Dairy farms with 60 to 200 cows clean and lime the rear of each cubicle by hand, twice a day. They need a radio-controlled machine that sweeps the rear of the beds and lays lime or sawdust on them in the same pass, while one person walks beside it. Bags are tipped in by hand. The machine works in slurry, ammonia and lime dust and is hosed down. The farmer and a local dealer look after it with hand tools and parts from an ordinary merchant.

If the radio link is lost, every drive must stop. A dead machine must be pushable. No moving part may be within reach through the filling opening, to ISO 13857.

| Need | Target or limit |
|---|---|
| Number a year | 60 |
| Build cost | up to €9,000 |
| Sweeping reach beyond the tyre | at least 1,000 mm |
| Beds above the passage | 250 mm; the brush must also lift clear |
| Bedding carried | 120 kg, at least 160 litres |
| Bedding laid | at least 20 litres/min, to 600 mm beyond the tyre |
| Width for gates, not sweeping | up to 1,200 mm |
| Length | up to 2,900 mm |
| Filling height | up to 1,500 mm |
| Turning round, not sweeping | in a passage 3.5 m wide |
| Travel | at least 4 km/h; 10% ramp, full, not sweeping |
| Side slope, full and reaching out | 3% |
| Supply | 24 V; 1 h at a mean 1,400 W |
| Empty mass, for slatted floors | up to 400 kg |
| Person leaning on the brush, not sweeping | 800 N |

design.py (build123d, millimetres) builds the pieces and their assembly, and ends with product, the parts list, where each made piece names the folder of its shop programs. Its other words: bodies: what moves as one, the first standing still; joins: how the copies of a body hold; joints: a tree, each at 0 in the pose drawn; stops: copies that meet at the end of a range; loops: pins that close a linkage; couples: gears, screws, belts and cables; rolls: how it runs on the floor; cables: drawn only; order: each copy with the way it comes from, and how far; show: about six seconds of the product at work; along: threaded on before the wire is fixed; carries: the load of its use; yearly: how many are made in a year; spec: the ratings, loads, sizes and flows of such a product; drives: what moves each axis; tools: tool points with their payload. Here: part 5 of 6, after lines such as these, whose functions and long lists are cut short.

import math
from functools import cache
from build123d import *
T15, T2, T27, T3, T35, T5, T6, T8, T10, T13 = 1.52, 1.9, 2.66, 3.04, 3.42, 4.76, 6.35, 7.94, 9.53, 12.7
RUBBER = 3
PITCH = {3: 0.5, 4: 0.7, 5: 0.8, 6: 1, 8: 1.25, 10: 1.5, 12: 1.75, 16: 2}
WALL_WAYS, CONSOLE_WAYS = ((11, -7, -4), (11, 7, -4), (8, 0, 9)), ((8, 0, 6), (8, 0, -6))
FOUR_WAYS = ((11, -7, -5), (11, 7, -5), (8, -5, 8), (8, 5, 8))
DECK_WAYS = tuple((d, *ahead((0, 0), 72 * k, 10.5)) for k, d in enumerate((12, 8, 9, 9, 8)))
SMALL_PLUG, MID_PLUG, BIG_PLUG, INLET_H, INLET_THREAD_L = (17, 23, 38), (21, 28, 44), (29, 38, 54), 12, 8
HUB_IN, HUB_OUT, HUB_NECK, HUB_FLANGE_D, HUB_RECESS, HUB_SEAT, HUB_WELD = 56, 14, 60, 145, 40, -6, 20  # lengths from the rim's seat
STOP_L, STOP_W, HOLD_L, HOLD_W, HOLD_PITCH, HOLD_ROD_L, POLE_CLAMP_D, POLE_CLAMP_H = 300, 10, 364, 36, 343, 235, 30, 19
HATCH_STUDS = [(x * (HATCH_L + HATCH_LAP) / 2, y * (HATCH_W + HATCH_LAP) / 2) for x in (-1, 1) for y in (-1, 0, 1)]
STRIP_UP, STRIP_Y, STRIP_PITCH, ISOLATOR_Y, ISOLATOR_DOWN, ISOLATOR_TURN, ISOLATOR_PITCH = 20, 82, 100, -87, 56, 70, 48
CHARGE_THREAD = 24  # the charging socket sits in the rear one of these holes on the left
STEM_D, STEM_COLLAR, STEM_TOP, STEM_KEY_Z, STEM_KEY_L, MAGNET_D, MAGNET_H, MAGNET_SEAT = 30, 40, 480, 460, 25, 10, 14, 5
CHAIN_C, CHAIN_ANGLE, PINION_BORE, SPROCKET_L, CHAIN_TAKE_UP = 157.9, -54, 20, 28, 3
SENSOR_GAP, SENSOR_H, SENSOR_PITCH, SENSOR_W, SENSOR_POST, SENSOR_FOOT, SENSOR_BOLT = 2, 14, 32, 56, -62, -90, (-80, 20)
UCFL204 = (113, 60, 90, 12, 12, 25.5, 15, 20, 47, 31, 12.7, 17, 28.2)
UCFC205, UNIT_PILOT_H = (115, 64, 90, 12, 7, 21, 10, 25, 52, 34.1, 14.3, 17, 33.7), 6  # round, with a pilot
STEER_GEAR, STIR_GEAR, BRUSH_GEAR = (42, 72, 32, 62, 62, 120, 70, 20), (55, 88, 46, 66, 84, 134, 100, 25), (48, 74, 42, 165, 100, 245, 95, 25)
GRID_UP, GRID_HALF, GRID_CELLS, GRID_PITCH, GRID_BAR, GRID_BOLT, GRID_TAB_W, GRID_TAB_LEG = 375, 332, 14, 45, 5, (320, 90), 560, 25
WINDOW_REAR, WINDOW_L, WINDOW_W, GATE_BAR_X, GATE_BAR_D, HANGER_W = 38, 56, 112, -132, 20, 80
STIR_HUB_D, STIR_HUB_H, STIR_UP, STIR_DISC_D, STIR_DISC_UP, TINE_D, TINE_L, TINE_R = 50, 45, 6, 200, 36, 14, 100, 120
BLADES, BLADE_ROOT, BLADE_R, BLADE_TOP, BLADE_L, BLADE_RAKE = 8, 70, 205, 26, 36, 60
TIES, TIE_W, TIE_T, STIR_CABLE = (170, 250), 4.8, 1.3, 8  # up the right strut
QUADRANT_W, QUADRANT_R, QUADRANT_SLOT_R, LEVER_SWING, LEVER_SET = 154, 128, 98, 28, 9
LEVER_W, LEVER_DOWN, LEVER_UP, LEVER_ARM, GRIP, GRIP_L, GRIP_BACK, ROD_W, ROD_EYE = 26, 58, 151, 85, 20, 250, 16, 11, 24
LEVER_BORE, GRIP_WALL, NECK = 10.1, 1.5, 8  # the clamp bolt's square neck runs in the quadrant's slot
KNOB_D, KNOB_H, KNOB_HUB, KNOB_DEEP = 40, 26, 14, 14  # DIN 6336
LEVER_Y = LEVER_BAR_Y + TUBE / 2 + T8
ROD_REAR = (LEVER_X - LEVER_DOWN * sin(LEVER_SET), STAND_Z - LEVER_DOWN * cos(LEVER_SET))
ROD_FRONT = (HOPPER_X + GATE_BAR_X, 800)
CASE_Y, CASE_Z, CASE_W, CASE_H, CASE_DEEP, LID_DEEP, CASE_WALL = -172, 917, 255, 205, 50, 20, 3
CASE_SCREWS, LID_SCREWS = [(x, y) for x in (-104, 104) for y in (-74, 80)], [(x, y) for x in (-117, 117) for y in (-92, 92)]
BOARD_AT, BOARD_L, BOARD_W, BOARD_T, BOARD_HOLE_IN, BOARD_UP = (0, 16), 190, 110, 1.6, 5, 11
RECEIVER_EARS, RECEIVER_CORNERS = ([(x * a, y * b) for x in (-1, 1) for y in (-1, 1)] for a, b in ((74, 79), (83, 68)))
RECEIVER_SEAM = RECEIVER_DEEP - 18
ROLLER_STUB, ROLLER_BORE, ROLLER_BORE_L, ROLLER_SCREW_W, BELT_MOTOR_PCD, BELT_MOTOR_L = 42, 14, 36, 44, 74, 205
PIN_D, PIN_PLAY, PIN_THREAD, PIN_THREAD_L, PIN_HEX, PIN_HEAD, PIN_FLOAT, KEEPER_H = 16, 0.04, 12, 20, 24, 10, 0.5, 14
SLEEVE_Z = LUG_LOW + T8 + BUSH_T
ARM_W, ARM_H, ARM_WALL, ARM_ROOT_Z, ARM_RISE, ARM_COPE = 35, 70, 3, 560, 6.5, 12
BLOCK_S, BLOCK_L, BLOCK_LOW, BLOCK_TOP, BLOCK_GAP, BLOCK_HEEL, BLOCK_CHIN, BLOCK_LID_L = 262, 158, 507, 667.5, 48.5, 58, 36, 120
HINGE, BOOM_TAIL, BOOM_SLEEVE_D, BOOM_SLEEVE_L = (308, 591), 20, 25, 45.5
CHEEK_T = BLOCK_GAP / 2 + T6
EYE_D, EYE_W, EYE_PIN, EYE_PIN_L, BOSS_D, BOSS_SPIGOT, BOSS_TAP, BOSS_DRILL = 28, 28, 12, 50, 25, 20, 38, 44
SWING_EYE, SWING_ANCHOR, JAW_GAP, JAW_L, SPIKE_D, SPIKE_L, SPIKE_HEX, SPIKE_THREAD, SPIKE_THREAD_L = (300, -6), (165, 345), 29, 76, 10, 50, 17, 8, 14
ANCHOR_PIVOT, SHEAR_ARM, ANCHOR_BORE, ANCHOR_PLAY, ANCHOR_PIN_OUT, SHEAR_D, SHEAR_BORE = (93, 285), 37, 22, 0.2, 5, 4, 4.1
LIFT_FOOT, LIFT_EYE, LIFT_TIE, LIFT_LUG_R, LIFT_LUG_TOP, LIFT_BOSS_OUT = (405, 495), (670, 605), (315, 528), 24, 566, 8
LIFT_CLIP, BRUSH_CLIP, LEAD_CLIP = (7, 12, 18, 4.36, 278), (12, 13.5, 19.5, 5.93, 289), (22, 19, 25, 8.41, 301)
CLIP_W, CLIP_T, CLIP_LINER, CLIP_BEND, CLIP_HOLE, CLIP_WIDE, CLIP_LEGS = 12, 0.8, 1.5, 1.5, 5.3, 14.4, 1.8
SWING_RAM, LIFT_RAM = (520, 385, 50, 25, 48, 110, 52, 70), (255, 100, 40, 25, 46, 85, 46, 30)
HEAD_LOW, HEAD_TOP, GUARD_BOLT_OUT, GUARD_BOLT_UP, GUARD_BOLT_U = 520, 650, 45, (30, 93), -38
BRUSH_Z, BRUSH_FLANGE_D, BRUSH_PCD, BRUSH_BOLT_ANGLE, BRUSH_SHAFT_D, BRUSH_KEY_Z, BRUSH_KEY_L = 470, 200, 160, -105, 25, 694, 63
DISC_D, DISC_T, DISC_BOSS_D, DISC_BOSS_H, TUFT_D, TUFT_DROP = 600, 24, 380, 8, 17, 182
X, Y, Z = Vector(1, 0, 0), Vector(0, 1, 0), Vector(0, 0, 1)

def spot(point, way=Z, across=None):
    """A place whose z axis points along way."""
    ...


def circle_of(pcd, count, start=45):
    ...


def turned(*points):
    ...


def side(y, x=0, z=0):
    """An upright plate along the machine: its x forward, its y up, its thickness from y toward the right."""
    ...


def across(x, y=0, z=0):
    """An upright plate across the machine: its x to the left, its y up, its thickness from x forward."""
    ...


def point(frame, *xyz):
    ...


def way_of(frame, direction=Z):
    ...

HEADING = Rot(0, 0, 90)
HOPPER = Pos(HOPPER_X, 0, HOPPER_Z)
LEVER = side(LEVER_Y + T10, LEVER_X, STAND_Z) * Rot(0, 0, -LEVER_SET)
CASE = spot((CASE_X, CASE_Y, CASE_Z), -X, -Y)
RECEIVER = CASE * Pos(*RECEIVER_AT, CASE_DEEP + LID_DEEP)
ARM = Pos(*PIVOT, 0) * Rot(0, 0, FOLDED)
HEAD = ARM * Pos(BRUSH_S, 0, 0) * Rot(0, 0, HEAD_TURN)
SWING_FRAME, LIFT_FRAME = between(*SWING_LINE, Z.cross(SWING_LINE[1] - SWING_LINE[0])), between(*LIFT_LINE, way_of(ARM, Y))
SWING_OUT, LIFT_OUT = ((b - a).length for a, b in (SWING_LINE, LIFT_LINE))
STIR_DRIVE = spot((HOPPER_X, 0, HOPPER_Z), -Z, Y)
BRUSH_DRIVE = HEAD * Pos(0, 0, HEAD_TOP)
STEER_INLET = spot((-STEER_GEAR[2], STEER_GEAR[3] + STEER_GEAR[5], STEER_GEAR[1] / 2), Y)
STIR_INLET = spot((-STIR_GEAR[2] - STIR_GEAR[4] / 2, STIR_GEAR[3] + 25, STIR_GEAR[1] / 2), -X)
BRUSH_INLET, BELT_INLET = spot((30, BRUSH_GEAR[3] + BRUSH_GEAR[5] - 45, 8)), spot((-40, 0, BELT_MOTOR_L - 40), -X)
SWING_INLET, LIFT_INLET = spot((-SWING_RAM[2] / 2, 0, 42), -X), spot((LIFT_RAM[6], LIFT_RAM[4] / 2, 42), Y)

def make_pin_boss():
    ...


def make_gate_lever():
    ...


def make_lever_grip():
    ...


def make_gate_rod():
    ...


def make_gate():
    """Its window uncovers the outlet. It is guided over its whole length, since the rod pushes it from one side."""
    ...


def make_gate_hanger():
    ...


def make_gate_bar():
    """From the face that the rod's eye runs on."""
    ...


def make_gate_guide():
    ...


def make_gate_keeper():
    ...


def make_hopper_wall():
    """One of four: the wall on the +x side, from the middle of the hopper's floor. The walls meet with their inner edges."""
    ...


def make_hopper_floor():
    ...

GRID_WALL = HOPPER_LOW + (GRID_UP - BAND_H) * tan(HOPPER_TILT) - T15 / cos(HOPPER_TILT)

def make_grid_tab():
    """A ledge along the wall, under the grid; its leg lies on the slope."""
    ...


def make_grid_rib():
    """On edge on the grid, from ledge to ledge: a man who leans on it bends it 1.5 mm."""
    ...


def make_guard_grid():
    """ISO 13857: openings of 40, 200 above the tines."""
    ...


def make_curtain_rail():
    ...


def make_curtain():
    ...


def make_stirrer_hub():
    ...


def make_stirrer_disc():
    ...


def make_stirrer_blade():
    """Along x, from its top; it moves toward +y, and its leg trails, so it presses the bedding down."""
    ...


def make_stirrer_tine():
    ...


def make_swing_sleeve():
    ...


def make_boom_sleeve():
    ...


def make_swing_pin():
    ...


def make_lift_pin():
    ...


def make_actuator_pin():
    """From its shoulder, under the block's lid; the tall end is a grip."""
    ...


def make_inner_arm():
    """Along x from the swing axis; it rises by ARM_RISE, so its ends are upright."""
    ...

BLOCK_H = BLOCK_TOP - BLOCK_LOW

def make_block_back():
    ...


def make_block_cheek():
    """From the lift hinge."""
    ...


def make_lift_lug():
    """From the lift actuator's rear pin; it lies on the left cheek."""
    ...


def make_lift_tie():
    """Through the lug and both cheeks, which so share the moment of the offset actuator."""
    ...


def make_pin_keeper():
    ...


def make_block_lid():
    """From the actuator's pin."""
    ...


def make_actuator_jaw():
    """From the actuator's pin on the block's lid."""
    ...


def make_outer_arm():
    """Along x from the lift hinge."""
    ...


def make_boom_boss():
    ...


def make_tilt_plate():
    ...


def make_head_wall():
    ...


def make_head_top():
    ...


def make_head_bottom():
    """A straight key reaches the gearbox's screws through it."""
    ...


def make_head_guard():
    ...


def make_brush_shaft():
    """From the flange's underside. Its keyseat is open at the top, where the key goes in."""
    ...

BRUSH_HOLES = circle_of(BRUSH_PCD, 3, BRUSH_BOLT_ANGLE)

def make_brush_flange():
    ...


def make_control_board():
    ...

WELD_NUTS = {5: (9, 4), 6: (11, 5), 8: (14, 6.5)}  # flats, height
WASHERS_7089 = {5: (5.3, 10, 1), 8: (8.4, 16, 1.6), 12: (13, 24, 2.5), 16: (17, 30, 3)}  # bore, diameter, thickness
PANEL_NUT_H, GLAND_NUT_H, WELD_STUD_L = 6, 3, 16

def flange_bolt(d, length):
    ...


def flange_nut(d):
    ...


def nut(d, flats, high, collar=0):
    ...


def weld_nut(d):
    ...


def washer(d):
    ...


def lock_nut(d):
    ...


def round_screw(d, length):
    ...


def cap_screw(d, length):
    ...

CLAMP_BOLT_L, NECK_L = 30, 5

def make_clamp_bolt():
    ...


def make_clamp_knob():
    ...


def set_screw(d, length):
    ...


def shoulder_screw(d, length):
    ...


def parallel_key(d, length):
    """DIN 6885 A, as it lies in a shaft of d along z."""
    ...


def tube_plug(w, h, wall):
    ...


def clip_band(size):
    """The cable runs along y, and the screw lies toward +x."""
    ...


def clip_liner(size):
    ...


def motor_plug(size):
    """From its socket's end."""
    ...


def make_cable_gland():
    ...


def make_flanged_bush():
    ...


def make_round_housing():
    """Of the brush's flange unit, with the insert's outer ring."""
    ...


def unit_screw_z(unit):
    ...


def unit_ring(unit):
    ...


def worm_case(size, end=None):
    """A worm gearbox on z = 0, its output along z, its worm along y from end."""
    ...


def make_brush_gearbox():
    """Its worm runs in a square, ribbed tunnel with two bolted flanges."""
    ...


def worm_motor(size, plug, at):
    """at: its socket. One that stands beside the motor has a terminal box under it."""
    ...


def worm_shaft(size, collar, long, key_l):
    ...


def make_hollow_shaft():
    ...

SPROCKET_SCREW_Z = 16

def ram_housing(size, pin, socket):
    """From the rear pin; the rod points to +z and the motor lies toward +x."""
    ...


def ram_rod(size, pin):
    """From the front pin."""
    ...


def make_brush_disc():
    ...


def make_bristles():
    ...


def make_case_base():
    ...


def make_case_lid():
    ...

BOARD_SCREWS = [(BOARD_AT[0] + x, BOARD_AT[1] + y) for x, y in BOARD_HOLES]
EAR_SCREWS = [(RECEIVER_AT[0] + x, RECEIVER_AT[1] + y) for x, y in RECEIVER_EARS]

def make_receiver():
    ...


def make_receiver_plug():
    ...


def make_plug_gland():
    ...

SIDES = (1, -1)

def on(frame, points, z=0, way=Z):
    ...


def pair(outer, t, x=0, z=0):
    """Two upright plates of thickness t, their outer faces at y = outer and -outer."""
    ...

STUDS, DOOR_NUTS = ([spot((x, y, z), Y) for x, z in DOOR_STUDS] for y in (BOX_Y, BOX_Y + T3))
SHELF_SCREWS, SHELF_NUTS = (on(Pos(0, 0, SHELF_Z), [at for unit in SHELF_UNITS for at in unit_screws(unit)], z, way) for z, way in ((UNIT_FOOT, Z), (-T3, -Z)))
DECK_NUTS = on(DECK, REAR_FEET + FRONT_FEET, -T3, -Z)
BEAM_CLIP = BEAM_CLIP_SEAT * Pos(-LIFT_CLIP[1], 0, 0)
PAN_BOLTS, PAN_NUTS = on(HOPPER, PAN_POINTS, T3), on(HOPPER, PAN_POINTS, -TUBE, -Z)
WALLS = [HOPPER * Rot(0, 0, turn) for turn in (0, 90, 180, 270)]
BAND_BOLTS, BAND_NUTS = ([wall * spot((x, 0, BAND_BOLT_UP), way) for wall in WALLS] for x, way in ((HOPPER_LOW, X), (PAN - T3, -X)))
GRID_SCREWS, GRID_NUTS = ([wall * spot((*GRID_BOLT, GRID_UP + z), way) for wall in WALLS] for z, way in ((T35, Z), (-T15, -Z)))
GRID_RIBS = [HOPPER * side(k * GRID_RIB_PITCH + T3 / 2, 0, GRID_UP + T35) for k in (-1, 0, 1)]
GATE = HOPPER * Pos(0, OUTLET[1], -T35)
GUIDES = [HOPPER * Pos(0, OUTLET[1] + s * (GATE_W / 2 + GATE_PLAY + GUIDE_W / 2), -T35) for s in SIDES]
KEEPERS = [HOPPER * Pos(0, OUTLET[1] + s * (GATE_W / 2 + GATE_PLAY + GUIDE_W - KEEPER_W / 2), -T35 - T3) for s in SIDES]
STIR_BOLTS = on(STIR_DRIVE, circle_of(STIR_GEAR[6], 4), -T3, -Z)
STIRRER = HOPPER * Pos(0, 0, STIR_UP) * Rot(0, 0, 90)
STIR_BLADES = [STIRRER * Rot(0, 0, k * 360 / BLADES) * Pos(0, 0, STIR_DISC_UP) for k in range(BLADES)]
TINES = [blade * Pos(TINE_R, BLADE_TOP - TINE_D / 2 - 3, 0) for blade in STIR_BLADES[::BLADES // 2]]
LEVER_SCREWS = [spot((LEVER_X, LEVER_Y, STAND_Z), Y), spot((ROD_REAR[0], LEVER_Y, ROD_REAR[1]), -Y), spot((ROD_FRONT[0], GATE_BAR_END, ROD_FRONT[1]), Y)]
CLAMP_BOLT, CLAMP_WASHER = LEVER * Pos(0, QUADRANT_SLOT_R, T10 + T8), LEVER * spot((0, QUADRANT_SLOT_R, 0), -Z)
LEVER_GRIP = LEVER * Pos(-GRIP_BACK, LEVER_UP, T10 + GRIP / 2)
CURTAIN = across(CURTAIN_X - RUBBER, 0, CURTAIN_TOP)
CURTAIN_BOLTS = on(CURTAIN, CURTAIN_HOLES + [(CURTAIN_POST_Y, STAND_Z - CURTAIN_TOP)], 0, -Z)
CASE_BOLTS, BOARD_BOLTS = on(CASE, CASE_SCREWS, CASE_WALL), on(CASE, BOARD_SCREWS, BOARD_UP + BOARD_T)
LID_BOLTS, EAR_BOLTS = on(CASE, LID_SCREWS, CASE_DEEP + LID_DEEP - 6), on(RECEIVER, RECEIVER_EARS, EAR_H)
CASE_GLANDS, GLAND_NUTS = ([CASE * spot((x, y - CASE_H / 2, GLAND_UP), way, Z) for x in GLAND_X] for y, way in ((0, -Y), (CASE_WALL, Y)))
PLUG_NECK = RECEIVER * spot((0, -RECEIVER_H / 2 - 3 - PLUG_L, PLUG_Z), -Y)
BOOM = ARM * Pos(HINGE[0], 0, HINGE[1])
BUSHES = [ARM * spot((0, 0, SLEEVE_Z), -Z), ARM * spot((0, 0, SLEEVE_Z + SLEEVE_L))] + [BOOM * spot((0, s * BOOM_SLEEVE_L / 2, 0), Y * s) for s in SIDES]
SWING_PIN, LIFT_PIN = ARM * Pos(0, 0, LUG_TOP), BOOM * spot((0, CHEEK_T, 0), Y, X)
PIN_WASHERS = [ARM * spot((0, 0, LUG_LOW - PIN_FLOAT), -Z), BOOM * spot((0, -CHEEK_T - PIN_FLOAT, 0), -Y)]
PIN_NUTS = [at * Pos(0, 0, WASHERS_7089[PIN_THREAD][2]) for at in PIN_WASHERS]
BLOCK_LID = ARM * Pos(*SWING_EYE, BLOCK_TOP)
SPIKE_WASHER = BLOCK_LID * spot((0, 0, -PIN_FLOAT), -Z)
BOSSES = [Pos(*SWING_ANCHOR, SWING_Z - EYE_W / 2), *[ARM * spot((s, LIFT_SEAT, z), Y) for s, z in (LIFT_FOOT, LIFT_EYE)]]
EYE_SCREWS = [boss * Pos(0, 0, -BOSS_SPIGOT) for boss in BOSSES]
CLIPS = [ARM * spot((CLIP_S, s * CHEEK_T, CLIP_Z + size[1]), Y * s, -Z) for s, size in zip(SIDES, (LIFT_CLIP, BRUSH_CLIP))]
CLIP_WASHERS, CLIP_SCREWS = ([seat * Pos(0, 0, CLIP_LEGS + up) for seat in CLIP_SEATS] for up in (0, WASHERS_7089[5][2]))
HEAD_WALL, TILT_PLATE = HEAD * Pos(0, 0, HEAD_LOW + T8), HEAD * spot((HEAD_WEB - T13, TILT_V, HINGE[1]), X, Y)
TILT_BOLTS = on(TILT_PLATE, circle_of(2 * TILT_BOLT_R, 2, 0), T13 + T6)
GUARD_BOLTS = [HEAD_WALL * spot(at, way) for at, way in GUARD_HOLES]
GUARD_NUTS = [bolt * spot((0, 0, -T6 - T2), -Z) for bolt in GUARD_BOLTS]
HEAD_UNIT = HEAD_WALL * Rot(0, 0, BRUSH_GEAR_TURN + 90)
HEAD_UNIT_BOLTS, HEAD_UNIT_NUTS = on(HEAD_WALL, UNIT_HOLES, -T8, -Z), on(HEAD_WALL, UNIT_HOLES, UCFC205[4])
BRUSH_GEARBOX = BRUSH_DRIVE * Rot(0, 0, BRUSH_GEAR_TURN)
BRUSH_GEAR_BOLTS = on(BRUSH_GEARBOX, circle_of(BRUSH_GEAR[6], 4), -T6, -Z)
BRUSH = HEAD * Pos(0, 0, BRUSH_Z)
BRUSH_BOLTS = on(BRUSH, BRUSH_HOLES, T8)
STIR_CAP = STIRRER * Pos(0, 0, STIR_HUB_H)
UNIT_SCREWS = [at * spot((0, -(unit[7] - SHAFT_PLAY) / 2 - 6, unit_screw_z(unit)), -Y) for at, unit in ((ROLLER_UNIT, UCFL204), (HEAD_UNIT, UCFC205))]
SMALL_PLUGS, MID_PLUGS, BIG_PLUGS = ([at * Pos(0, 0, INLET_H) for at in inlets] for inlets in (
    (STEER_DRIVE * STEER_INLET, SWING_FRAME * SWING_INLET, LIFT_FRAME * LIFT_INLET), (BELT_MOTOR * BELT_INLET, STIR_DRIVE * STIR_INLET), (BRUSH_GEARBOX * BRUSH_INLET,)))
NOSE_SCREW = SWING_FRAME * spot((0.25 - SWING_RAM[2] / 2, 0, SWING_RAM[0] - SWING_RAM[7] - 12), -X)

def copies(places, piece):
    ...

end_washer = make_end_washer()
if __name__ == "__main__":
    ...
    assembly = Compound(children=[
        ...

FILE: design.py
        HEADING * HOPPER * make_hopper_floor(),  # Hopper floor-1
        *copies(GUIDES, make_gate_guide()),  # Gate guide
        *copies(KEEPERS, make_gate_keeper()),  # Gate keeper
        HEADING * GATE * make_gate(),  # Gate-1
        HEADING * GATE * across(GATE_BAR_X + GATE_BAR_D / 2) * make_gate_hanger(),  # Gate hanger-1
        HEADING * LEVER_SCREWS[2] * make_gate_bar(),  # Gate bar-1
        *copies(PAN_BOLTS, flange_bolt(8, 45)),  # Floor bolt
        *copies(PAN_NUTS, flange_nut(8)),  # Floor nut
        *copies(WALLS, make_hopper_wall()),  # Hopper wall
        *copies([wall * Pos(GRID_WALL, 0, GRID_UP) for wall in WALLS], make_grid_tab()),  # Grid tab
        *copies(BAND_BOLTS, flange_bolt(6, 12)),  # Band bolt
        *copies(BAND_NUTS, flange_nut(6)),  # Band nut
        HEADING * HOPPER * Pos(0, 0, GRID_UP) * make_guard_grid(),  # Guard grid-1
        *copies(GRID_RIBS, make_grid_rib()),  # Grid rib
        *copies(GRID_NUTS, weld_nut(6)),  # Grid nut
        *copies(GRID_SCREWS, round_screw(6, 12)),  # Grid screw
        HEADING * CURTAIN * Pos(0, 0, RUBBER) * make_curtain_rail(),  # Curtain rail-1
        HEADING * CURTAIN * make_curtain(),  # Curtain-1
        *copies(CURTAIN_BOLTS, flange_bolt(6, 10)),  # Curtain bolt
        HEADING * STIR_DRIVE * worm_case(STIR_GEAR),  # Stirrer gearbox-1
        HEADING * STIR_DRIVE * worm_motor(STIR_GEAR, MID_PLUG, STIR_INLET),  # Stirrer motor-1
        HEADING * STIR_DRIVE * worm_shaft(STIR_GEAR, STIR_UP, STIR_UP + STIR_HUB_H - 1, 40),  # Stirrer output-1
        *copies(STIR_BOLTS, round_screw(8, 16)),  # Stirrer bolt
        HEADING * STIRRER * make_stirrer_hub(),  # Stirrer hub-1
        HEADING * STIRRER * Pos(0, 0, STIR_DISC_UP) * make_stirrer_disc(),  # Stirrer disc-1
        *copies(STIR_BLADES, make_stirrer_blade()),  # Stirrer blade
        *copies(TINES, make_stirrer_tine()),  # Stirrer tine
        HEADING * STIR_CAP * end_washer,  # End washer-4
        HEADING * STIR_CAP * Pos(0, 0, T3) * flange_bolt(8, 16),  # End bolt-4
        HEADING * LEVER * make_gate_lever(),  # Gate lever-1
        HEADING * LEVER_GRIP * make_lever_grip(),  # Lever grip-1
        *copies([LEVER_GRIP * spot((x, 0, 0), way, Y) for x, way in ((0, X), (-GRIP_L, -X))], tube_plug(GRIP, GRIP, GRIP_WALL)),  # Grip plug
        HEADING * spot((ROD_REAR[0], LEVER_Y - 0.2, ROD_REAR[1]), -Y, (ROD_FRONT[0] - ROD_REAR[0], 0, ROD_FRONT[1] - ROD_REAR[1])) * make_gate_rod(),  # Gate rod-1
        *copies(LEVER_SCREWS, shoulder_screw(10, 10)),  # Lever screw
        HEADING * CLAMP_BOLT * make_clamp_bolt(),  # Clamp bolt-1
        HEADING * CLAMP_WASHER * washer(8),  # Clamp washer-1
        HEADING * CLAMP_WASHER * Pos(0, 0, WASHERS_7089[8][2]) * make_clamp_knob(),  # Clamp knob-1
        HEADING * CASE * make_case_base(),  # Control box-1
        HEADING * CASE * Pos(0, 0, CASE_DEEP) * make_case_lid(),  # Control box lid-1
        *copies(CASE_BOLTS, round_screw(5, 12)),  # Box screw
        *copies(CASE_GLANDS, make_cable_gland()),  # Cable gland
        *copies(GLAND_NUTS, nut(16, 19, GLAND_NUT_H)),  # Gland nut
        HEADING * CASE * Pos(*BOARD_AT, BOARD_UP) * make_control_board(),  # Control board-1
        *copies(BOARD_BOLTS, round_screw(3, 8)),  # Board screw
        *copies(LID_BOLTS, round_screw(4, 25)),  # Lid screw
        HEADING * RECEIVER * make_receiver(),  # Receiver-1
        *copies(on(RECEIVER, RECEIVER_CORNERS, RECEIVER_SEAM), round_screw(4, 14)),  # Receiver lid screw
        HEADING * RECEIVER * make_receiver_plug(),  # Receiver plug-1
        HEADING * PLUG_NECK * make_plug_gland(),  # Plug gland-1
        *copies(EAR_BOLTS, round_screw(4, 14)),  # Receiver screw
        HEADING * ARM * Pos(0, 0, SLEEVE_Z) * make_swing_sleeve(),  # Swing sleeve-1
        HEADING * ARM * Pos(0, 0, ARM_ROOT_Z) * Rot(0, -ARM_RISE, 0) * make_inner_arm(),  # Inner arm-1
        HEADING * ARM * across(BLOCK_S, 0, BLOCK_LOW + BLOCK_H / 2) * make_block_back(),  # Block back-1
        *copies([BOOM * at for at in pair(CHEEK_T, T6)], make_block_cheek()),  # Block cheek
        HEADING * LIFT_PIN * make_pin_keeper(),  # Pin keeper-1
        HEADING * BLOCK_LID * make_block_lid(),  # Block lid-1
        HEADING * BLOCK_LID * Pos(0, 0, T10) * make_actuator_jaw(),  # Actuator jaw-1
        HEADING * BLOCK_LID * Pos(0, 0, -PIN_FLOAT) * make_actuator_pin(),  # Actuator pin-1
        HEADING * SPIKE_WASHER * washer(SPIKE_THREAD),  # Actuator washer-1
        HEADING * SPIKE_WASHER * Pos(0, 0, WASHERS_7089[SPIKE_THREAD][2]) * lock_nut(SPIKE_THREAD),  # Actuator nut-1
        HEADING * ARM * side(CHEEK_T + T13, *LIFT_FOOT) * make_lift_lug(),  # Lift lug-1
        HEADING * ARM * side(CHEEK_T + T13, *LIFT_TIE) * make_lift_tie(),  # Lift tie-1
        HEADING * BOSSES[1] * make_pin_boss(),  # Pin boss-1
        *copies(BUSHES, make_flanged_bush()),  # Bush
        HEADING * SWING_PIN * make_swing_pin(),  # Swing pin-1
        HEADING * LIFT_PIN * make_lift_pin(),  # Lift pin-1
        *copies(PIN_WASHERS, washer(PIN_THREAD)),  # Pin washer
        *copies(PIN_NUTS, lock_nut(PIN_THREAD)),  # Pin nut
        HEADING * CLIPS[0] * clip_band(LIFT_CLIP),  # Lift cable clip-1
        HEADING * CLIPS[0] * clip_liner(LIFT_CLIP),  # Lift clip liner-1
        HEADING * CLIPS[1] * clip_band(BRUSH_CLIP),  # Brush cable clip-1
        HEADING * CLIPS[1] * clip_liner(BRUSH_CLIP),  # Brush clip liner-1
        HEADING * BEAM_CLIP * clip_band(LIFT_CLIP),  # Swing cable clip-1
        HEADING * BEAM_CLIP * clip_liner(LIFT_CLIP),  # Swing clip liner-1
        *copies(CLIP_WASHERS, washer(5)),  # Clip washer
        *copies(CLIP_SCREWS, round_screw(5, 8)),  # Clip screw
        HEADING * SWING_FRAME * ram_housing(SWING_RAM, Y, SWING_INLET),  # Swing actuator-1
        HEADING * NOSE_SCREW * turned((0, 0), (8, 0), (8, 5, 2.5), (0, 5)),  # Swing actuator screw-1
        HEADING * SWING_FRAME * Pos(0, 0, SWING_OUT) * ram_rod(SWING_RAM, Y),  # Swing actuator rod-1
        HEADING * LIFT_FRAME * ram_housing(LIFT_RAM, X, LIFT_INLET),  # Lift actuator-1
        HEADING * LIFT_FRAME * Pos(0, 0, LIFT_OUT) * ram_rod(LIFT_RAM, X),  # Lift actuator rod-1
        *copies(EYE_SCREWS, shoulder_screw(EYE_PIN, EYE_PIN_L)),  # Eye screw
        HEADING * BOOM * make_outer_arm(),  # Outer arm-1
        HEADING * BOOM * side(BOOM_SLEEVE_L / 2) * make_boom_sleeve(),  # Boom sleeve-1
        HEADING * BOSSES[2] * make_boom_boss(),  # Boom boss-1
        HEADING * TILT_PLATE * make_tilt_plate(),  # Tilt plate-1
        HEADING * HEAD_WALL * make_head_wall(),  # Head wall-1
        HEADING * HEAD * Pos(0, 0, HEAD_TOP - T6) * make_head_top(),  # Head top-1
        HEADING * HEAD * Pos(0, 0, HEAD_LOW) * make_head_bottom(),  # Head bottom-1
        *copies(TILT_BOLTS, flange_bolt(10, 20)),  # Tilt bolt
        HEADING * HEAD_WALL * make_head_guard(),  # Head guard-1
        *copies(GUARD_NUTS, weld_nut(6)),  # Guard nut
        *copies(GUARD_BOLTS, flange_bolt(6, 16)),  # Guard bolt
        HEADING * HEAD_UNIT * make_round_housing(),  # Brush bearing housing-1
        HEADING * HEAD_UNIT * unit_ring(UCFC205),  # Brush bearing ring-1
        *copies(HEAD_UNIT_BOLTS, flange_bolt(10, 30)),  # Brush bearing bolt
        *copies(HEAD_UNIT_NUTS, lock_nut(10)),  # Brush bearing nut
        HEADING * BRUSH_GEARBOX * make_brush_gearbox(),  # Brush gearbox-1
        HEADING * BRUSH_GEARBOX * worm_motor(BRUSH_GEAR, BIG_PLUG, BRUSH_INLET),  # Brush motor-1
        HEADING * BRUSH_DRIVE * make_hollow_shaft(),  # Brush output-1
        *copies(BRUSH_GEAR_BOLTS, cap_screw(8, 20)),  # Brush gearbox bolt
        *copies(UNIT_SCREWS, set_screw(6, 6)),  # Bearing set screw
        HEADING * BRUSH * make_brush_shaft(),  # Brush shaft-1
        HEADING * HEAD * Pos(0, 0, BRUSH_KEY_Z) * parallel_key(BRUSH_SHAFT_D, BRUSH_KEY_L),  # Brush key-1
        HEADING * BRUSH * make_brush_flange(),  # Brush flange-1
        HEADING * BRUSH * make_brush_disc(),  # Brush disc-1
        HEADING * BRUSH * Pos(0, 0, -DISC_BOSS_H - DISC_T) * make_bristles(),  # Bristles-1
        *copies(BRUSH_BOLTS, flange_bolt(10, 30)),  # Brush bolt
        *copies(SMALL_PLUGS, motor_plug(SMALL_PLUG)),  # Small motor plug
        *copies(MID_PLUGS, motor_plug(MID_PLUG)),  # Motor plug
        *copies(BIG_PLUGS, motor_plug(BIG_PLUG)),  # Brush plug
    ])


# ---------------------------------------------------------------- the product
RED, ZINC, INOX, BLACK = "#c4122f paint", "zinc steel", "stainless steel", "black plastic"
S235, S355, C45, STAINLESS, PIN_STEEL, ALUMINIUM = "mild steel S235", "structural steel S355", "steel C45", "stainless steel 304", "stainless steel 420", "aluminium 5052-H32"


def made(material, finish, *names):
    return {name: {"folder": name.lower().replace(" ", "_").replace("-", "_"), "material": material, "finish": finish} for name in names}


def thread(male, d, start, end, pitch=None):
    return {"male": male, "d": d, "pitch": pitch or PITCH[d], "from": list(start), "to": list(end)}


def tapped(d, points, start, end):
    return [thread(False, d, (x, y, start), (x, y, end)) for x, y in points]

def sold(name, material, finish, grams, threads=None, **more):
    return {"bought": name, "material": material, "finish": finish, "grams": round(grams, 1), **({"threads": threads} if threads else {}), **more}


def standard(name, *pieces, finish=ZINC):
    return {piece: {"bought": name, "finish": finish} for piece in pieces}


def flange_bolts(d, length, *pieces, stainless=False):
    name = f"serrated hex flange bolt M{d} x {length}, " + ("A2 stainless" if stainless else "class 8.8, zinc plated") + ", DIN 6921"
    return {piece: sold(name, STAINLESS if stainless else "steel, class 8.8", INOX if stainless else ZINC, 0.0062 * d * d * (length + 3 * d), [thread(True, d, (0, 0, 0), (0, 0, -length))]) for piece in pieces}


def flange_nuts(d, *pieces):
    return {piece: sold(f"serrated flange nut M{d}, A2 stainless, DIN 6923", STAINLESS, INOX, 0.015 * d**3, tapped(d, [(0, 0)], 0, d)) for piece in pieces}


def weld_nuts(d, material, finish, *pieces):
    flats, high = WELD_NUTS[d]
    return {piece: sold(f"hexagon weld nut M{d}, {flats} across flats, no pilot collar", material, finish, 0.0045 * flats**2 * high, tapped(d, [(0, 0)], 0, high)) for piece in pieces}


def p_clip(name, size, band, liner, kind="P-clip"):
    bought = f"{kind} {size[0]} mm, band {CLIP_W} wide, rubber-lined steel, M5"
    return {f"{name} cable clip": sold(bought, ZINC, ZINC, band), f"{name} clip liner": sold(bought, "rubber", "black rubber", liner, flexible=True)}


def flange_unit(name, code, unit, grams, kind="two-bolt"):
    bought = f"{kind} flange ball bearing unit, type {code}, bore {unit[7]}, bolt centres {unit[2]}"
    screw = [thread(False, 6, (0, -unit[7] / 2, unit_screw_z(unit)), (0, -unit[12] / 2, unit_screw_z(unit)))]
    return {f"{name} bearing housing": sold(bought, "cast iron", "green paint", grams[0]), f"{name} bearing ring": sold(bought, "bearing steel 100Cr6", "bright steel", grams[1], screw)}


def socket_thread(size, at):
    return [thread(True, size[0], point(at, 0, 0, INLET_H), point(at, 0, 0, 0), 1)]


def sold_plug(size, poles, amps, grams):
    return sold(f"keyed circular cable plug M{size[0]} x 1, {poles} poles, {amps} A, IP67", "PA6", BLACK, grams, [thread(False, size[0], (0, 0, -INLET_THREAD_L), (0, 0, 0), 1)])


def sealed_entry(panel, ways):
    return sold(f"rubber membrane grommet for a 40 mm hole, {panel} mm panel, seals on {len(ways)} cables, IP65", "rubber EPDM", "black rubber", 9, flexible=True)


def gear_motor(name, bought, size, grams, finish, socket, output=None, case="#c3c7cc paint"):
    return {f"{name} gearbox": sold(bought, "aluminium", case, grams[0], tapped(8, circle_of(size[6], 4), 0, 17)),
            f"{name} motor": sold(bought, "steel", finish, grams[1], socket_thread(*socket)), f"{name} output": sold(bought, "steel", "steel", grams[2], output)}


def shaft_end(z, deep):
    return tapped(8, [(0, 0)], z, z + deep)


TRANSAXLE = "transaxle with DC motor 24 V 1200 W, 40:1 gearbox, differential and 12 N m spring brake with a latching hand release and its microswitch, 500 kg"
DRIVE_WHEEL, REAR_WHEEL = "pneumatic wheel 16 x 6.50-8, tractor tread, 4 holes on 115, 280 kg", "pneumatic wheel 4.00-4, 300 x 100, ball bearings, bore 20, 200 kg"
SWING_UNIT = "electric linear actuator 24 V 6 A, 2000 N, 4500 N static, 25 mm/s, stroke 385, position potentiometer, adjustable end switches, IP66"
LIFT_UNIT = "electric linear actuator 24 V 3 A, 4000 N, 8000 N static, 5 mm/s, stroke 100, adjustable end switches, IP66"
BELT_UNIT, BRUSH_UNIT = "planetary gear motor 24 V 300 W, 3:1, 1200 rpm, 2.1 N m, IP65", "sweeper side brush, 600 disc, 970 over polypropylene bristles"
STOP_UNIT, GAUGE_UNIT, ISOLATOR_UNIT = "latching mushroom stop switch with yellow collar, 22 mm, 24 V 6 A, 2 NC", "battery gauge and hour meter 24 V, 52 mm", "battery isolator switch 24 V 250 A with key"
CASE_UNIT, RADIO_UNIT = "polycarbonate enclosure 255 x 205 x 70 with lid gasket and brass inserts, IP65", "radio control receiver 24 V 5 W, 868 MHz, with safety relay, aerial and plug"
IDLER_UNIT, STEM_UNIT = "sealed ball bearing 6202-2RS, 15 x 35 x 11", "sealed ball bearing 6306-2RS, 30 x 72 x 19, 16 kN static"
BARREL_THREAD = [thread(True, 22, (0, 0, 0), (0, 0, -14), 1.5)]

# Flange bolts and nuts lock by their serrations, other nuts by their inserts; every other screw in metal is set with thread locker.
PIECES = {
    **made(S235, RED, "Floor", "Rear wall", "Shelf", "Left side plate", "Right side plate", "Battery tray", "Battery stop", "Battery door", "Door handle", "Drawer rail", "Front tie", "Axle saddle", "Rail", "Left rail", "Rail tab",
           "Rail head", "Rail foot", "Panel lip",
           "Console side", "Steering base", "Handlebar leg", "Handlebar", "Tray seat", "Console cover", "Cover tab", "Front cover", "Chain guard", "Chain guard end", "Fork crown", "Left fork leg", "Right fork leg", "Pin flag",
           "Hub flange", "Deck", "Deck hatch", "Deck end", "Cross beam", "Beam rib", "Side beam", "Beam cap", "Beam gusset", "Pivot rib", "Conveyor bearer", "Head wall", "Head top", "Head bottom", "Head guard", "Brush flange"),
    **made(S355, RED, "Hub", "Rear pin", "Steering stem", "Steering stop", "Stem bearing housing", "Pivot bracket", "Anchor plate", "Anchor boss", "Brush shaft"),
    **made(S235, ZINC, "Sensor bracket", "Stem spacer", "Wheel spacer", "Apron strip", "Hold-down bar", "Spreader tube", "Spreader lug", "Stand foot", "Stand socket", "Stand post", "Rear cross tube",
           "Lever bar", "Quadrant", "Case spacer", "Case plate", "Curtain post", "Front cross tube", "Crush sleeve", "Side stub", "Left strut", "Right strut", "Strut shoe", "Gate lever", "Lever grip", "Inner arm",
           "Block back", "Block cheek", "Pin keeper", "Block lid", "Actuator jaw", "Outer arm", "Tilt plate"),
    **made(S235, "black paint", "Gate rod"),
    **made("galvanised steel DX51D", ZINC, "Deck shim"),
    **made(S355, ZINC, "Spreader rod", "Pin boss", "Lift lug", "Lift tie", "Swing sleeve", "Boom sleeve", "Boom boss"),
    **made(C45, ZINC, "Actuator pin"),
    **made(PIN_STEEL, INOX, "Swing pin", "Lift pin"),
    **made(STAINLESS, INOX, "End washer", "Anchor pin", "Conveyor rear wall", "Conveyor front wall", "Belt bed", "Belt pan", "Roller guard", "Drive roller", "Idler roller", "Idler axle", "Tension lug", "Tension collar", "Chute", "Chute wall",
           "Deflector", "Hopper floor", "Gate guide", "Gate keeper", "Gate", "Gate hanger", "Gate bar", "Idler spacer", "Hopper wall", "Grid tab", "Guard grid", "Grid rib", "Curtain rail", "Stirrer hub", "Stirrer disc",
           "Stirrer blade", "Stirrer tine"),
    **made(ALUMINIUM, "aluminium", "Tray", "Tray back"),
    **made("rubber EPDM", "black rubber", "Apron", "Curtain", "Hatch gasket"),
    **made("acetal (POM)", BLACK, "Drawer runner"),
    **made("PA12", "grey plastic", "Chain case"),
    **made("foam", "black rubber", "Bay gasket"),
    **made("FR4", "green", "Control board"),
    **flange_bolts(6, 10, "Sensor bolt", "Curtain bolt"), **flange_bolts(6, 12, "Apron bolt"), **flange_bolts(6, 12, "Band bolt", "Bed bolt", stainless=True),
    **flange_bolts(6, 16, "Chain guard bolt", "Guard bolt"), **flange_bolts(8, 12, "Cover bolt"), **flange_bolts(8, 16, "Axle bolt", "Flag bolt", "Shoe bolt", "Conveyor bolt", "Drawer stop bolt"),
    **flange_bolts(8, 16, "End bolt", "Wall bolt", stainless=True), **flange_bolts(8, 20, "Steering bolt", "Stem bearing bolt", "Deck bolt", "Spreader bolt"), **flange_bolts(8, 25, "Foot bolt"),
    **flange_bolts(8, 30, "Rail bolt", "Idler bolt"), **flange_bolts(8, 45, "Floor bolt", stainless=True), **flange_bolts(10, 20, "Tilt bolt"), **flange_bolts(10, 30, "Brush bolt", "Brush bearing bolt"),
    **flange_bolts(10, 65, "Socket bolt", stainless=True), **flange_bolts(12, 16, "Wheel bolt"),
    **flange_nuts(6, "Band nut", "Door nut"), **flange_nuts(8, "Wall nut", "Floor nut"), **flange_nuts(10, "Socket nut"),
    **weld_nuts(5, S235, RED, "Shelf nut"), **weld_nuts(5, S235, ZINC, "Case nut"), **weld_nuts(6, S235, RED, "Chain guard nut", "Guard nut"), **weld_nuts(6, STAINLESS, INOX, "Bed nut", "Grid nut"),
    **weld_nuts(8, S235, RED, "Box nut", "Cover nut", "Deck nut", "Drawer stop nut"),
    **{name: sold("threaded weld stud M6 x 16, ISO 13918 PT, A2 stainless", STAINLESS, INOX, 3.2, [thread(True, 6, (0, 0, 0.8), (0, 0, WELD_STUD_L))]) for name in ("Door stud", "Hatch stud")},
    **standard("ISO7045 M3x8", "Board screw"), **standard("ISO7045 M4x10", "Strip screw", "Sensor screw", "Isolator screw"), **standard("ISO7045 M4x14", "Receiver screw"),
    **standard("ISO7045 M4x25", "Lid screw"), **standard("ISO7380 M5x6", "Wall screw"), **standard("ISO7380 M5x8", "Clip screw"), **standard("ISO7380 M5x12", "Shelf screw", "Chain case screw"), **standard("ISO7380 M5x16", "Tray screw"),
    **standard("ISO7380 M6x12", "Grid screw", finish=INOX), **standard("ISO7380 M6x16", "Belt motor bolt", finish=INOX), **standard("ISO7380 M6x40", "Bar screw"),
    **standard("ISO7380 M8x16", "Stirrer bolt", finish=INOX), **standard("ISO7380 M10x30", "Roller bearing bolt"), **standard("ISO4762 M8x20", "Brush gearbox bolt"),
    **standard("ISO4017 M8x80", "Tension screw"), **standard("ISO10642 M5x16", "Runner screw", finish=INOX), **standard("ISO4032 M8", "Tension nut"),
    **standard("ISO10511 M4", "Shear nut"), **standard("ISO7040 M5", "Tray nut", "Runner nut"), **standard("ISO7040 M6", "Bar nut", "Hatch nut", "Hold-down nut"), **standard("ISO7040 M8", "Actuator nut"),
    **standard("ISO7040 M10", "Roller bearing nut", "Brush bearing nut"), **standard("ISO7040 M12", "Pin nut"), **standard("ISO7040 M16", "Rear nut", "Anchor nut"),
    **standard("ISO7089 M5", "Clip washer"), **standard("ISO7089 M8", "Actuator washer", "Clamp washer"), **standard("ISO7089 M12", "Pin washer"), **standard("ISO7089 M16", "Rear washer", "Anchor washer"),
    **standard("ISO4026 M6x6", "Bearing set screw"), **standard("ISO4026 M6x10", "Sprocket screw"), **standard("ISO4026 M8x20", "Roller screw"),
    "Shear bolt": sold("hexagon screw M4 x 25, ISO 4017, class 10.9, zinc flake", "steel, class 10.9", ZINC, 2.8, [thread(True, SHEAR_D, (0, 0, 0), (0, 0, -25))]),
    "Stem circlip": sold("shaft circlip DIN 471 30 x 1.5, groove 28.6 x 1.6", "spring steel", "blackened spring steel", 3.2),
    "Hold-down rod": sold("threaded rod M6 x 235, DIN 976, A2 stainless", STAINLESS, INOX, 42, [thread(True, 6, (0, 0, 0), (0, 0, HOLD_ROD_L))]),
    "Clamp bolt": sold("carriage bolt M8 x 30, DIN 603, class 4.6, zinc plated", "steel, class 4.6", ZINC, 16.5, [thread(True, 8, (0, 0, -8), (0, 0, -CLAMP_BOLT_L))]),
    "Clamp knob": sold("star knob 40, M8 threaded bush, DIN 6336", "PA6 with a steel bush", BLACK, 20, tapped(8, [(0, 0)], 0, KNOB_DEEP)),
    "Cover shim": sold("shim ring 8.4 x 16 x 1, A2 stainless", STAINLESS, INOX, 1.1),
    "Box screw": sold("sealing button head screw M5 x 12 with an O-ring under the head, A2 stainless", STAINLESS, INOX, 2.6, [thread(True, 5, (0, 0, 0), (0, 0, -12))]),
    "Stem magnet": sold("diametral sensor magnet in a plastic carrier, 10 x 14", "PA6", BLACK, 3),
    "Idler outer ring": sold(IDLER_UNIT, "bearing steel 100Cr6", "steel", 32), "Idler inner ring": sold(IDLER_UNIT, "bearing steel 100Cr6", "steel", 13),
    "Stem outer ring": sold(STEM_UNIT, "bearing steel 100Cr6", "steel", 245), "Stem bearing ring": sold(STEM_UNIT, "bearing steel 100Cr6", "steel", 105),
    "Lever screw": sold("shoulder screw 10 x 10, M8, ISO 7379, 12.9", "alloy steel 12.9", ZINC, 20, [thread(True, 8, (0, 0, 0), (0, 0, -13))]),
    "Eye screw": sold("shoulder screw 12 x 50, M10, ISO 7379, 12.9", "alloy steel 12.9", ZINC, 68, [thread(True, 10, (0, 0, 0), (0, 0, -16))]),
    "Stem key": sold("round-ended shaft key 8 x 7 x 25 to DIN 6885", C45, "steel", 10), "Brush key": sold("round-ended shaft key 8 x 7 x 63 to DIN 6885", C45, "steel", 27),
    "Bush": sold("flanged composite bush 16 x 18 x 17, flange 24, 140 MPa", "mild steel strip with sintered bronze and PTFE lining", "grey steel", 8.3),
    "Leg plug": sold("ribbed tube end plug for tube dia. 25 x 2", "polyethylene", BLACK, 3), "Tube plug": sold("ribbed tube end plug for tube 30 x 30 x 2", "polyethylene", BLACK, 5),
    "Cross tube plug": sold("ribbed tube end plug for tube 40 x 30 x 2", "polyethylene", "grey plastic", 6), "Grip plug": sold("ribbed tube end plug for tube 20 x 20 x 1.5", "polyethylene", BLACK, 2),
    "Hub cap": sold("snap-in cap for a 40 mm bore with a groove", "polyethylene", "#c4122f plastic", 6),
    "Side plug": sold("snap-in blanking plug for a 25 mm hole, head 30, 3 mm panel", "PA6", "white plastic", 2),
    "Cable tie": sold("cable tie 4.8 x 200, nylon, 220 N", "PA6", BLACK, 1.2, flexible=True),
    "Grommet": sold("rubber grommet for a 40 mm hole, 40 x 32, 3 mm panel", "rubber", "black rubber", 7, flexible=True),
    "Console grommet": sealed_entry(2, CONSOLE_WAYS), "Base entry": sealed_entry(8, FOUR_WAYS), "Bay entry": sealed_entry(3, WALL_WAYS),
    "Shelf entry": sealed_entry(3, FOUR_WAYS), "Deck entry": sealed_entry(3, DECK_WAYS),
    "Small motor plug": sold_plug(SMALL_PLUG, 5, 10, 22), "Motor plug": sold_plug(MID_PLUG, 2, 30, 35), "Brush plug": sold_plug(BIG_PLUG, 2, 50, 70),
    "Cable gland": sold("nylon dome cable gland M16 x 1.5 with sealing washer, 4.5 to 10 mm, IP68", "PA6", "light grey plastic", 7, [thread(True, 16, (0, 0, 0), (0, 0, -8), 1.5)]),
    "Gland nut": sold("gland lock nut M16 x 1.5, 19 across flats", "brass, nickel plated", "nickel", 3, [thread(False, 16, (0, 0, 0), (0, 0, GLAND_NUT_H), 1.5)]),
    **p_clip("Lift", LIFT_CLIP, 4.7, 0.8), **p_clip("Swing", LIFT_CLIP, 4.7, 0.8), **p_clip("Brush", BRUSH_CLIP, 5.9, 1.3), **p_clip("Lead", LEAD_CLIP, 8.6, 2.3, "long-footed cable clamp"),
    **flange_unit("Brush", "UCFC205", UCFC205, (880, 100), "round piloted four-bolt"), **flange_unit("Roller", "UCFL204", UCFL204, (385, 75)),
    "Chain wheel": sold("finished-bore sprocket 06B-1, 30 teeth, bore 30 with keyway", C45, "steel", 420, [thread(False, 6, (0, STEM_D / 2, SPROCKET_SCREW_Z), (0, 25, SPROCKET_SCREW_Z))]),
    "Pinion": sold("finished-bore sprocket 06B-1, 15 teeth, bore 20 with keyway", C45, "steel", 140, [thread(False, 6, (0, PINION_BORE / 2, SPROCKET_SCREW_Z), (0, 17, SPROCKET_SCREW_Z))]),
    "Chain": sold("roller chain 06B-1, simplex, 56 pitches", "steel", "grey steel", 220),
    **gear_motor("Steering", "worm gear motor 24 V 60 W, 300:1 (planetary 6:1, worm 50:1), 10 rpm, 25 N m, hexagon socket 8 in the worm's free end under a screw plug, IP65", STEER_GEAR, (1500, 1500, 600), "#8d9094 paint", (SMALL_PLUG, STEER_INLET)),
    **gear_motor("Stirrer", "worm gear motor 24 V 350 W, 200:1, 15 rpm, 120 N m, IP65", STIR_GEAR, (3200, 3600, 900), "black paint", (MID_PLUG, STIR_INLET), shaft_end(1 - STIR_UP - STIR_HUB_H, 19), "black paint"),
    **gear_motor("Brush", "worm gear motor 24 V 750 W, 25:1, 120 rpm, 42 N m, hollow shaft 25, IP65", BRUSH_GEAR, (3200, 7500, 300), "#2b2d31 paint", (BIG_PLUG, BRUSH_INLET)),
    "Belt motor": sold(BELT_UNIT, "steel", "black paint", 3600, tapped(6, circle_of(BELT_MOTOR_PCD, 4), 0, 12) + socket_thread(MID_PLUG, BELT_INLET)), "Belt motor shaft": sold(BELT_UNIT, "steel", "steel", 200),
    "Belt": sold("endless PVC conveyor belt 110 x 1090 with 9 cleats", "rubber", "#3d9690 plastic", 440, flexible=True),
    "Swing actuator": sold(SWING_UNIT, "aluminium", "black paint", 2600, socket_thread(SMALL_PLUG, SWING_INLET)), "Swing actuator rod": sold(SWING_UNIT, STAINLESS, INOX, 700),
    "Swing actuator screw": sold(SWING_UNIT, "steel", "bright steel", 6),
    "Lift actuator": sold(LIFT_UNIT, "aluminium", "black paint", 1400, socket_thread(SMALL_PLUG, LIFT_INLET)), "Lift actuator rod": sold(LIFT_UNIT, STAINLESS, INOX, 380),
    "Transaxle housing": sold(TRANSAXLE, "aluminium and steel", "black paint", 9500), "Transaxle motor": sold(TRANSAXLE, "steel", "black paint", 8500), "Transaxle brake": sold(TRANSAXLE, "steel", "grey paint", 1200),
    "Brake switch": sold(TRANSAXLE, "PA6", BLACK, 25),
    "Left half shaft": sold(TRANSAXLE, "steel", "steel", 2000, shaft_end(HUB_SEAT - 21, 20)), "Right half shaft": sold(TRANSAXLE, "steel", "steel", 1100, shaft_end(HUB_SEAT - 21, 20)),
    "Drive rim": sold(DRIVE_WHEEL, S235, "#c3c7cc paint", 3000), "Drive tyre": sold(DRIVE_WHEEL, "rubber", "black rubber", 4200), "Tyre valve": sold(DRIVE_WHEEL, "rubber", "black rubber", 10),
    "Rear rim": sold(REAR_WHEEL, S235, RED, 900), "Rear tyre": sold(REAR_WHEEL, "rubber", "black rubber", 1400),
    "Rear wheel bearings": sold(REAR_WHEEL, "bearing steel", "steel", 130), "Rear inner rings": sold(REAR_WHEEL, "bearing steel", "steel", 120),
    "Brush disc": sold(BRUSH_UNIT, "PP", "#333336 plastic", 4000, tapped(10, BRUSH_HOLES, 0, -24)), "Bristles": sold(BRUSH_UNIT, "PP", "#6cc5de plastic", 4500),
    "Battery": sold("sealed lead traction battery 12 V 105 Ah, 330 x 172 x 220", "lead and PP", "dark grey plastic", 32000),
    "Pole clamp": sold("battery pole clamp with insulating cover, for 25 mm2 cable", "tinned brass in a PVC cover", "black rubber", 70),
    "Main fuse": sold("battery pole clamp with a 150 A fuse, 32 V, in an insulating cover", "tinned brass in a PVC cover", "black rubber", 130),
    "Traction controller": sold("traction motor controller 24 V 90 A with brake output", "aluminium", "aluminium", 800),
    "Brush controller": sold("DC motor controller 24 V 60 A with soft start and current limit", "aluminium", "aluminium", 450),
    "Tool controller": sold("two-channel reversing DC motor controller 24 V, 2 x 30 A with current limits, potted", "aluminium", BLACK, 300),
    "Main contactor": sold("main contactor 24 V 150 A", "PA6", BLACK, 400),
    "Fuse box": sold("fuse box 32 V with lid and minus bus, two bolt-in fuses of 50 A, blade fuses of 20 A, 15 A and 5 A", "PA6", BLACK, 260),
    "Charge socket": sold("panel charging socket 24 mm, 24 V 15 A, 3 poles with drive interlock, with cap, IP67", "PA6", BLACK, 40, [thread(True, CHARGE_THREAD, (0, 0, 0), (0, 0, -14), 1.5)]),
    "Charge nut": sold("panel nut M24 x 1.5", "PA6", BLACK, 5, [thread(False, CHARGE_THREAD, (0, 0, 0), (0, 0, PANEL_NUT_H), 1.5)]),
    "Angle sensor": sold("Hall angle sensor 5 V, absolute, output 0.5 to 4.5 V, IP67", "PA6", BLACK, 25, tapped(4, [(0, s * SENSOR_PITCH / 2) for s in SIDES], 0, -8)),
    "Stop button body": sold(STOP_UNIT, "PA6", "yellow plastic", 18, BARREL_THREAD), "Stop button head": sold(STOP_UNIT, "PA6", "red plastic", 14), "Stop button contacts": sold(STOP_UNIT, "PA6", "grey plastic", 28),
    "Key switch": sold("panel key switch 22 mm, 24 V 5 A, maintained, 1 NO", "PA6", "dark grey plastic", 50, BARREL_THREAD),
    "Speed knob": sold("panel potentiometer 22 mm, 10 k, with knob, IP65", "PA6", BLACK, 25, BARREL_THREAD),
    "Panel nut": sold("panel nut M22 x 1.5", "PA6", BLACK, 4, [thread(False, 22, (0, 0, 0), (0, 0, PANEL_NUT_H), 1.5)]),
    "Battery gauge": sold(GAUGE_UNIT, "PA6", "chrome", 80, [thread(True, 52, (0, 0, 0), (0, 0, -40), 2)]), "Gauge face": sold(GAUGE_UNIT, "PC", "white plastic", 10),
    "Gauge ring": sold("clamp nut M52 x 2 for a panel gauge", "PA6", BLACK, 10, [thread(False, 52, (0, 0, 0), (0, 0, 10), 2)]),
    "Isolator": sold(ISOLATOR_UNIT, "PA6", BLACK, 180, [thread(True, 22, (0, 0, 0), (0, 0, 26), 1.5), *tapped(4, [(0, s * ISOLATOR_PITCH / 2) for s in SIDES], 0, -12)]),
    "Isolator key": sold(ISOLATOR_UNIT, "PA6", "#e8403a plastic", 20), "Isolator cap": sold(ISOLATOR_UNIT, "rubber", "black rubber", 6, flexible=True),
    "Terminal strip": sold("terminal strip 10 poles, 24 V 10 A", "PA6", "white plastic", 40, tapped(4, [(s * STRIP_PITCH / 2, 0) for s in SIDES], 0, -12)),
    "Control box": sold(CASE_UNIT, "PC", "#d9dbdd plastic", 500, tapped(4, LID_SCREWS, CASE_DEEP, CASE_DEEP - 14) + tapped(3, BOARD_SCREWS, BOARD_UP, 1.5)),
    "Control box lid": sold(CASE_UNIT, "PC", "#d9dbdd plastic", 280, tapped(4, EAR_SCREWS, LID_DEEP, LID_DEEP - 10)),
    "Receiver": sold(RADIO_UNIT, "PA6", "#2b2d31 plastic", 1000), "Receiver plug": sold(RADIO_UNIT, "PA6", "#1c2028 plastic", 200), "Plug gland": sold(RADIO_UNIT, "PA6", "#d9dbdd plastic", 20),
    "Receiver lid screw": sold(RADIO_UNIT, STAINLESS, INOX, 2),
}


def each(name, *numbers):
    return [f"{name}-{k}" for k in numbers]


def up_to(name, count):
    return each(name, *range(1, count + 1))


def one(*names):
    return [f"{name}-1" for name in names]


def wheel_body(k, shaft):
    return [shaft, *[f"{name}-{k}" for name in ("Hub", "Hub flange", "Hub cap", "End washer", "End bolt", "Drive rim", "Drive tyre", "Tyre valve")], *each("Wheel bolt", *range(4 * k - 3, 4 * k + 1))]


BODIES = {
    "frame": one("Floor"),
    "left wheel": wheel_body(1, "Left half shaft-1"),
    "right wheel": wheel_body(2, "Right half shaft-1"),
    "fork": one("Fork crown", "Left fork leg", "Right fork leg", "Steering stem", "Stem key", "Stem magnet", "Chain wheel", "Sprocket screw", "Rear pin", "Pin flag", "Flag bolt")
    + one("Stem spacer", "Stem circlip", "Rear inner rings", "Rear washer", "Rear nut") + up_to("Stem bearing ring", 2) + up_to("Wheel spacer", 2),
    "rear wheel": one("Rear rim", "Rear tyre", "Rear wheel bearings"),
    "pinion": one("Pinion", "Steering output") + ["Sprocket screw-2"],
    "arm": one("Swing sleeve", "Inner arm", "Block back", "Block lid", "Actuator jaw", "Actuator pin", "Actuator washer", "Actuator nut", "Lift lug", "Lift tie", "Pin boss", "Pin keeper", "Lift pin")
    + one("Lift cable clip", "Lift clip liner", "Brush cable clip", "Brush clip liner") + up_to("Block cheek", 2) + up_to("Bush", 2) + up_to("Clip washer", 2) + up_to("Clip screw", 2) + ["Pin washer-2", "Pin nut-2", "Eye screw-2"],
    "boom": one("Outer arm", "Boom sleeve", "Boom boss", "Tilt plate", "Head wall", "Head top", "Head bottom", "Head guard", "Brush bearing housing", "Brush gearbox", "Brush motor", "Brush plug")
    + each("Bush", 3, 4) + ["Eye screw-3"] + up_to("Tilt bolt", 2) + up_to("Guard bolt", 4) + up_to("Guard nut", 4) + up_to("Brush bearing bolt", 4) + up_to("Brush bearing nut", 4) + up_to("Brush gearbox bolt", 4),
    "brush": one("Brush shaft", "Brush key", "Brush flange", "Brush disc", "Bristles", "Brush bearing ring", "Brush output") + up_to("Brush bolt", 3) + ["End washer-3", "End bolt-3", "Bearing set screw-2"],
    "swing barrel": one("Swing actuator", "Swing actuator screw") + ["Small motor plug-2"], "swing rod": one("Swing actuator rod"),
    "lift barrel": ["Lift actuator-1", "Small motor plug-3"], "lift rod": one("Lift actuator rod"),
    "stirrer": one("Stirrer output", "Stirrer hub", "Stirrer disc") + up_to("Stirrer blade", BLADES) + up_to("Stirrer tine", len(TINES)) + ["End washer-4", "End bolt-4"],
    "drive roller": one("Drive roller", "Roller screw", "Roller bearing ring", "Belt motor shaft") + ["Bearing set screw-1"],
    "idler": one("Idler roller") + up_to("Idler outer ring", 2),
    "lever": one("Gate lever", "Lever grip", "Clamp bolt", "Clamp washer", "Clamp knob") + up_to("Grip plug", 2) + ["Lever screw-2"],
    "gate rod": one("Gate rod"),
    "gate": one("Gate", "Gate hanger", "Gate bar") + ["Lever screw-3"],
    "drawer": one("Battery tray", "Battery door", "Door handle", "Hold-down bar", "Main fuse") + up_to("Pole clamp", 3)
    + [copy for name in ("Battery", "Battery stop", "Hold-down rod", "Hold-down nut") for copy in up_to(name, 2)],
    **{f"door nut {k}": each("Door nut", k) for k in range(1, len(DOOR_NUTS) + 1)},
}


def joined(how, *table):
    """Each line: a copy, and the copies that are joined to it."""
    return [[other, first, how] for first, *others in table for other in others]


JOINS = joined(
    "weld",
    one("Floor", "Rear wall", "Shelf"), ("Shelf-1", *up_to("Shelf nut", len(SHELF_NUTS))), ("Left side plate-1", "Left rail-1", *up_to("Door stud", 4)), one("Right side plate", "Rail foot"),
    ("Rail-1", "Left rail-1", "Rail head-1"), ("Rail-2", "Rail foot-1", "Rail head-2"), one("Console cover", "Panel lip"),
    *[(*one(f"{hand} side plate", "Floor", "Rear wall", "Shelf", "Front tie"), f"Axle saddle-{k}", *each("Box nut", k, k + 2)) for k, hand in ((1, "Left"), (2, "Right"))],
    ("Battery tray-1", "Battery door-1", *up_to("Battery stop", 2)), one("Battery door", "Door handle"), ("Steering base-1", *up_to("Steering stop", 2)),
    *[(wall, f"Drawer rail-{k}", f"Drawer stop nut-{k}") for k, wall in enumerate(one("Floor", "Rear wall"), 1)],
    *[(f"Console side-{k}", "Steering base-1", f"Rail head-{k}", f"Handlebar leg-{k}") for k in (1, 2)], ("Handlebar-1", "Tray seat-1", *up_to("Handlebar leg", 2)),
    ("Console cover-1", *up_to("Cover tab", 4)), ("Front cover-1", *up_to("Cover nut", 4)), ("Chain guard-1", *up_to("Chain guard end", 2), *up_to("Chain guard nut", 2)),
    one("Fork crown", "Left fork leg", "Right fork leg", "Steering stem"), one("Rear pin", "Pin flag"), ("Hub-1", "Hub flange-1"), ("Hub-2", "Hub flange-2"),
    (*one("Deck", "Deck end", "Cross beam", "Side beam"), *up_to("Deck nut", len(DECK_NUTS)), *up_to("Hatch stud", len(HATCH_STUDS)), *up_to("Conveyor bearer", 2)),
    one("Cross beam", "Side beam", "Beam gusset", "Beam rib"), one("Side beam", "Beam cap", "Beam gusset", "Pivot bracket"), ("Pivot bracket-1", *up_to("Pivot rib", 2)), one("Anchor plate", "Anchor boss", "Anchor pin"),
    ("Spreader tube-1", *up_to("Spreader lug", 2), *up_to("Spreader rod", 2)), one("Chute", "Chute wall"),
    (*one("Conveyor rear wall", "Belt bed", "Roller guard", "Belt pan"), "Tension lug-2"), one("Roller guard", "Belt pan"), one("Conveyor front wall", "Tension lug"), ("Belt bed-1", *up_to("Bed nut", 2)),
    ("Stand foot-1", "Stand socket-1"), ("Stand foot-2", "Stand socket-2"), (*one("Rear cross tube", "Lever bar", "Case spacer", "Curtain post"), *up_to("Stand post", 2)),
    one("Lever bar", "Quadrant"), ("Case plate-1", "Case spacer-1", *up_to("Case nut", 4)), (*one("Front cross tube", "Left strut", "Right strut"), *up_to("Side stub", 2)),
    ("Front cross tube-1", *each("Crush sleeve", 1, 2)), ("Rear cross tube-1", *each("Crush sleeve", 3, 4)), ("Left strut-1", "Side stub-1", "Strut shoe-1"), ("Right strut-1", "Side stub-2", "Strut shoe-2"),
    *[(f"Gate guide-{k}", "Hopper floor-1", f"Gate keeper-{k}") for k in (1, 2)], *[(f"Hopper wall-{k}", f"Hopper wall-{k % 4 + 1}", f"Grid tab-{k}") for k in (1, 2, 3, 4)], ("Hopper wall-3", "Curtain rail-1"),
    *[(f"Grid tab-{k}", f"Grid nut-{k}") for k in (1, 2, 3, 4)], ("Guard grid-1", *up_to("Grid rib", len(GRID_RIBS))), one("Gate hanger", "Gate", "Gate bar"),
    (*one("Stirrer disc", "Stirrer hub"), *up_to("Stirrer blade", BLADES)), ("Stirrer blade-1", "Stirrer tine-1"), (f"Stirrer blade-{BLADES // 2 + 1}", "Stirrer tine-2"), one("Gate lever", "Lever grip"),
    one("Inner arm", "Swing sleeve", "Block back"), *[(f"Block cheek-{k}", "Block back-1", "Block lid-1", "Lift tie-1") for k in (1, 2)], one("Block lid", "Actuator jaw"), one("Block cheek", "Pin keeper"),
    one("Lift lug", "Block cheek", "Lift tie", "Pin boss"),
    one("Outer arm", "Boom sleeve", "Boom boss", "Tilt plate"), one("Head wall", "Head top", "Head bottom"), ("Head guard-1", *up_to("Guard nut", 4)), one("Brush shaft", "Brush flange"),
) + joined(
    "press",
    ("Swing sleeve-1", *each("Bush", 1, 2)), ("Boom sleeve-1", *each("Bush", 3, 4)), ("Idler roller-1", *up_to("Idler outer ring", 2)), ("Stem bearing housing-1", *up_to("Stem outer ring", 2)),
    *[(f"Handlebar leg-{k}", f"Leg plug-{k}") for k in (1, 2)], ("Lever grip-1", *up_to("Grip plug", 2)), one("Rear cross tube", "Cross tube plug"), ("Case spacer-1", *each("Cross tube plug", 2, 3)),
    *[(tube, *each("Tube plug", 2 * k + 1, 2 * k + 2)) for k, tube in enumerate(("Side stub-1", "Side stub-2", "Lever bar-1", "Spreader tube-1"))],
) + joined(
    "snap",
    one("Rear wall", "Grommet"), one("Deck", "Deck entry"), one("Floor", "Bay entry"), one("Shelf", "Shelf entry"), one("Steering base", "Base entry"), one("Front cover", "Console grommet"),
    *[(f"Hub-{k}", f"Hub cap-{k}") for k in (1, 2)], one("Console side", "Side plug"), ("Console side-2", *each("Side plug", 2, 3)), one("Steering stem", "Stem circlip"),
) + joined(
    "clamp", ("Battery-1", "Pole clamp-1", "Main fuse-1"), ("Battery-2", *each("Pole clamp", 2, 3)),
) + joined("glue", one("Steering stem", "Stem magnet"), one("Deck", "Bay gasket")) + joined("tie", ("Right strut-1", *up_to("Cable tie", len(TIES))))
JOINS += joined("rests", ("Battery tray-1", *up_to("Battery", 2)))  # the hold-down bar presses both onto the tray


def figures(v, digits=4):
    """A point or direction of the machine, as it stands."""
    return [round(c, digits) + 0 for c in point(HEADING, *Vector(v))]


def joint(name, base, at, axis, limits=None, kind="hinge", moves=None, **more):
    return {"name": name, "type": kind, "on": base, "moves": moves or name, "at": figures(at), "axis": figures(axis), **({"range": list(limits)} if limits else {}), **more}


ARM_RIGHT = way_of(ARM, -Y)
LEVER_RANGE = (-LEVER_SWING - LEVER_SET, LEVER_SWING - LEVER_SET)
DOOR_NUT_OFF = 360 * math.ceil((WELD_STUD_L - T3) / PITCH[6])
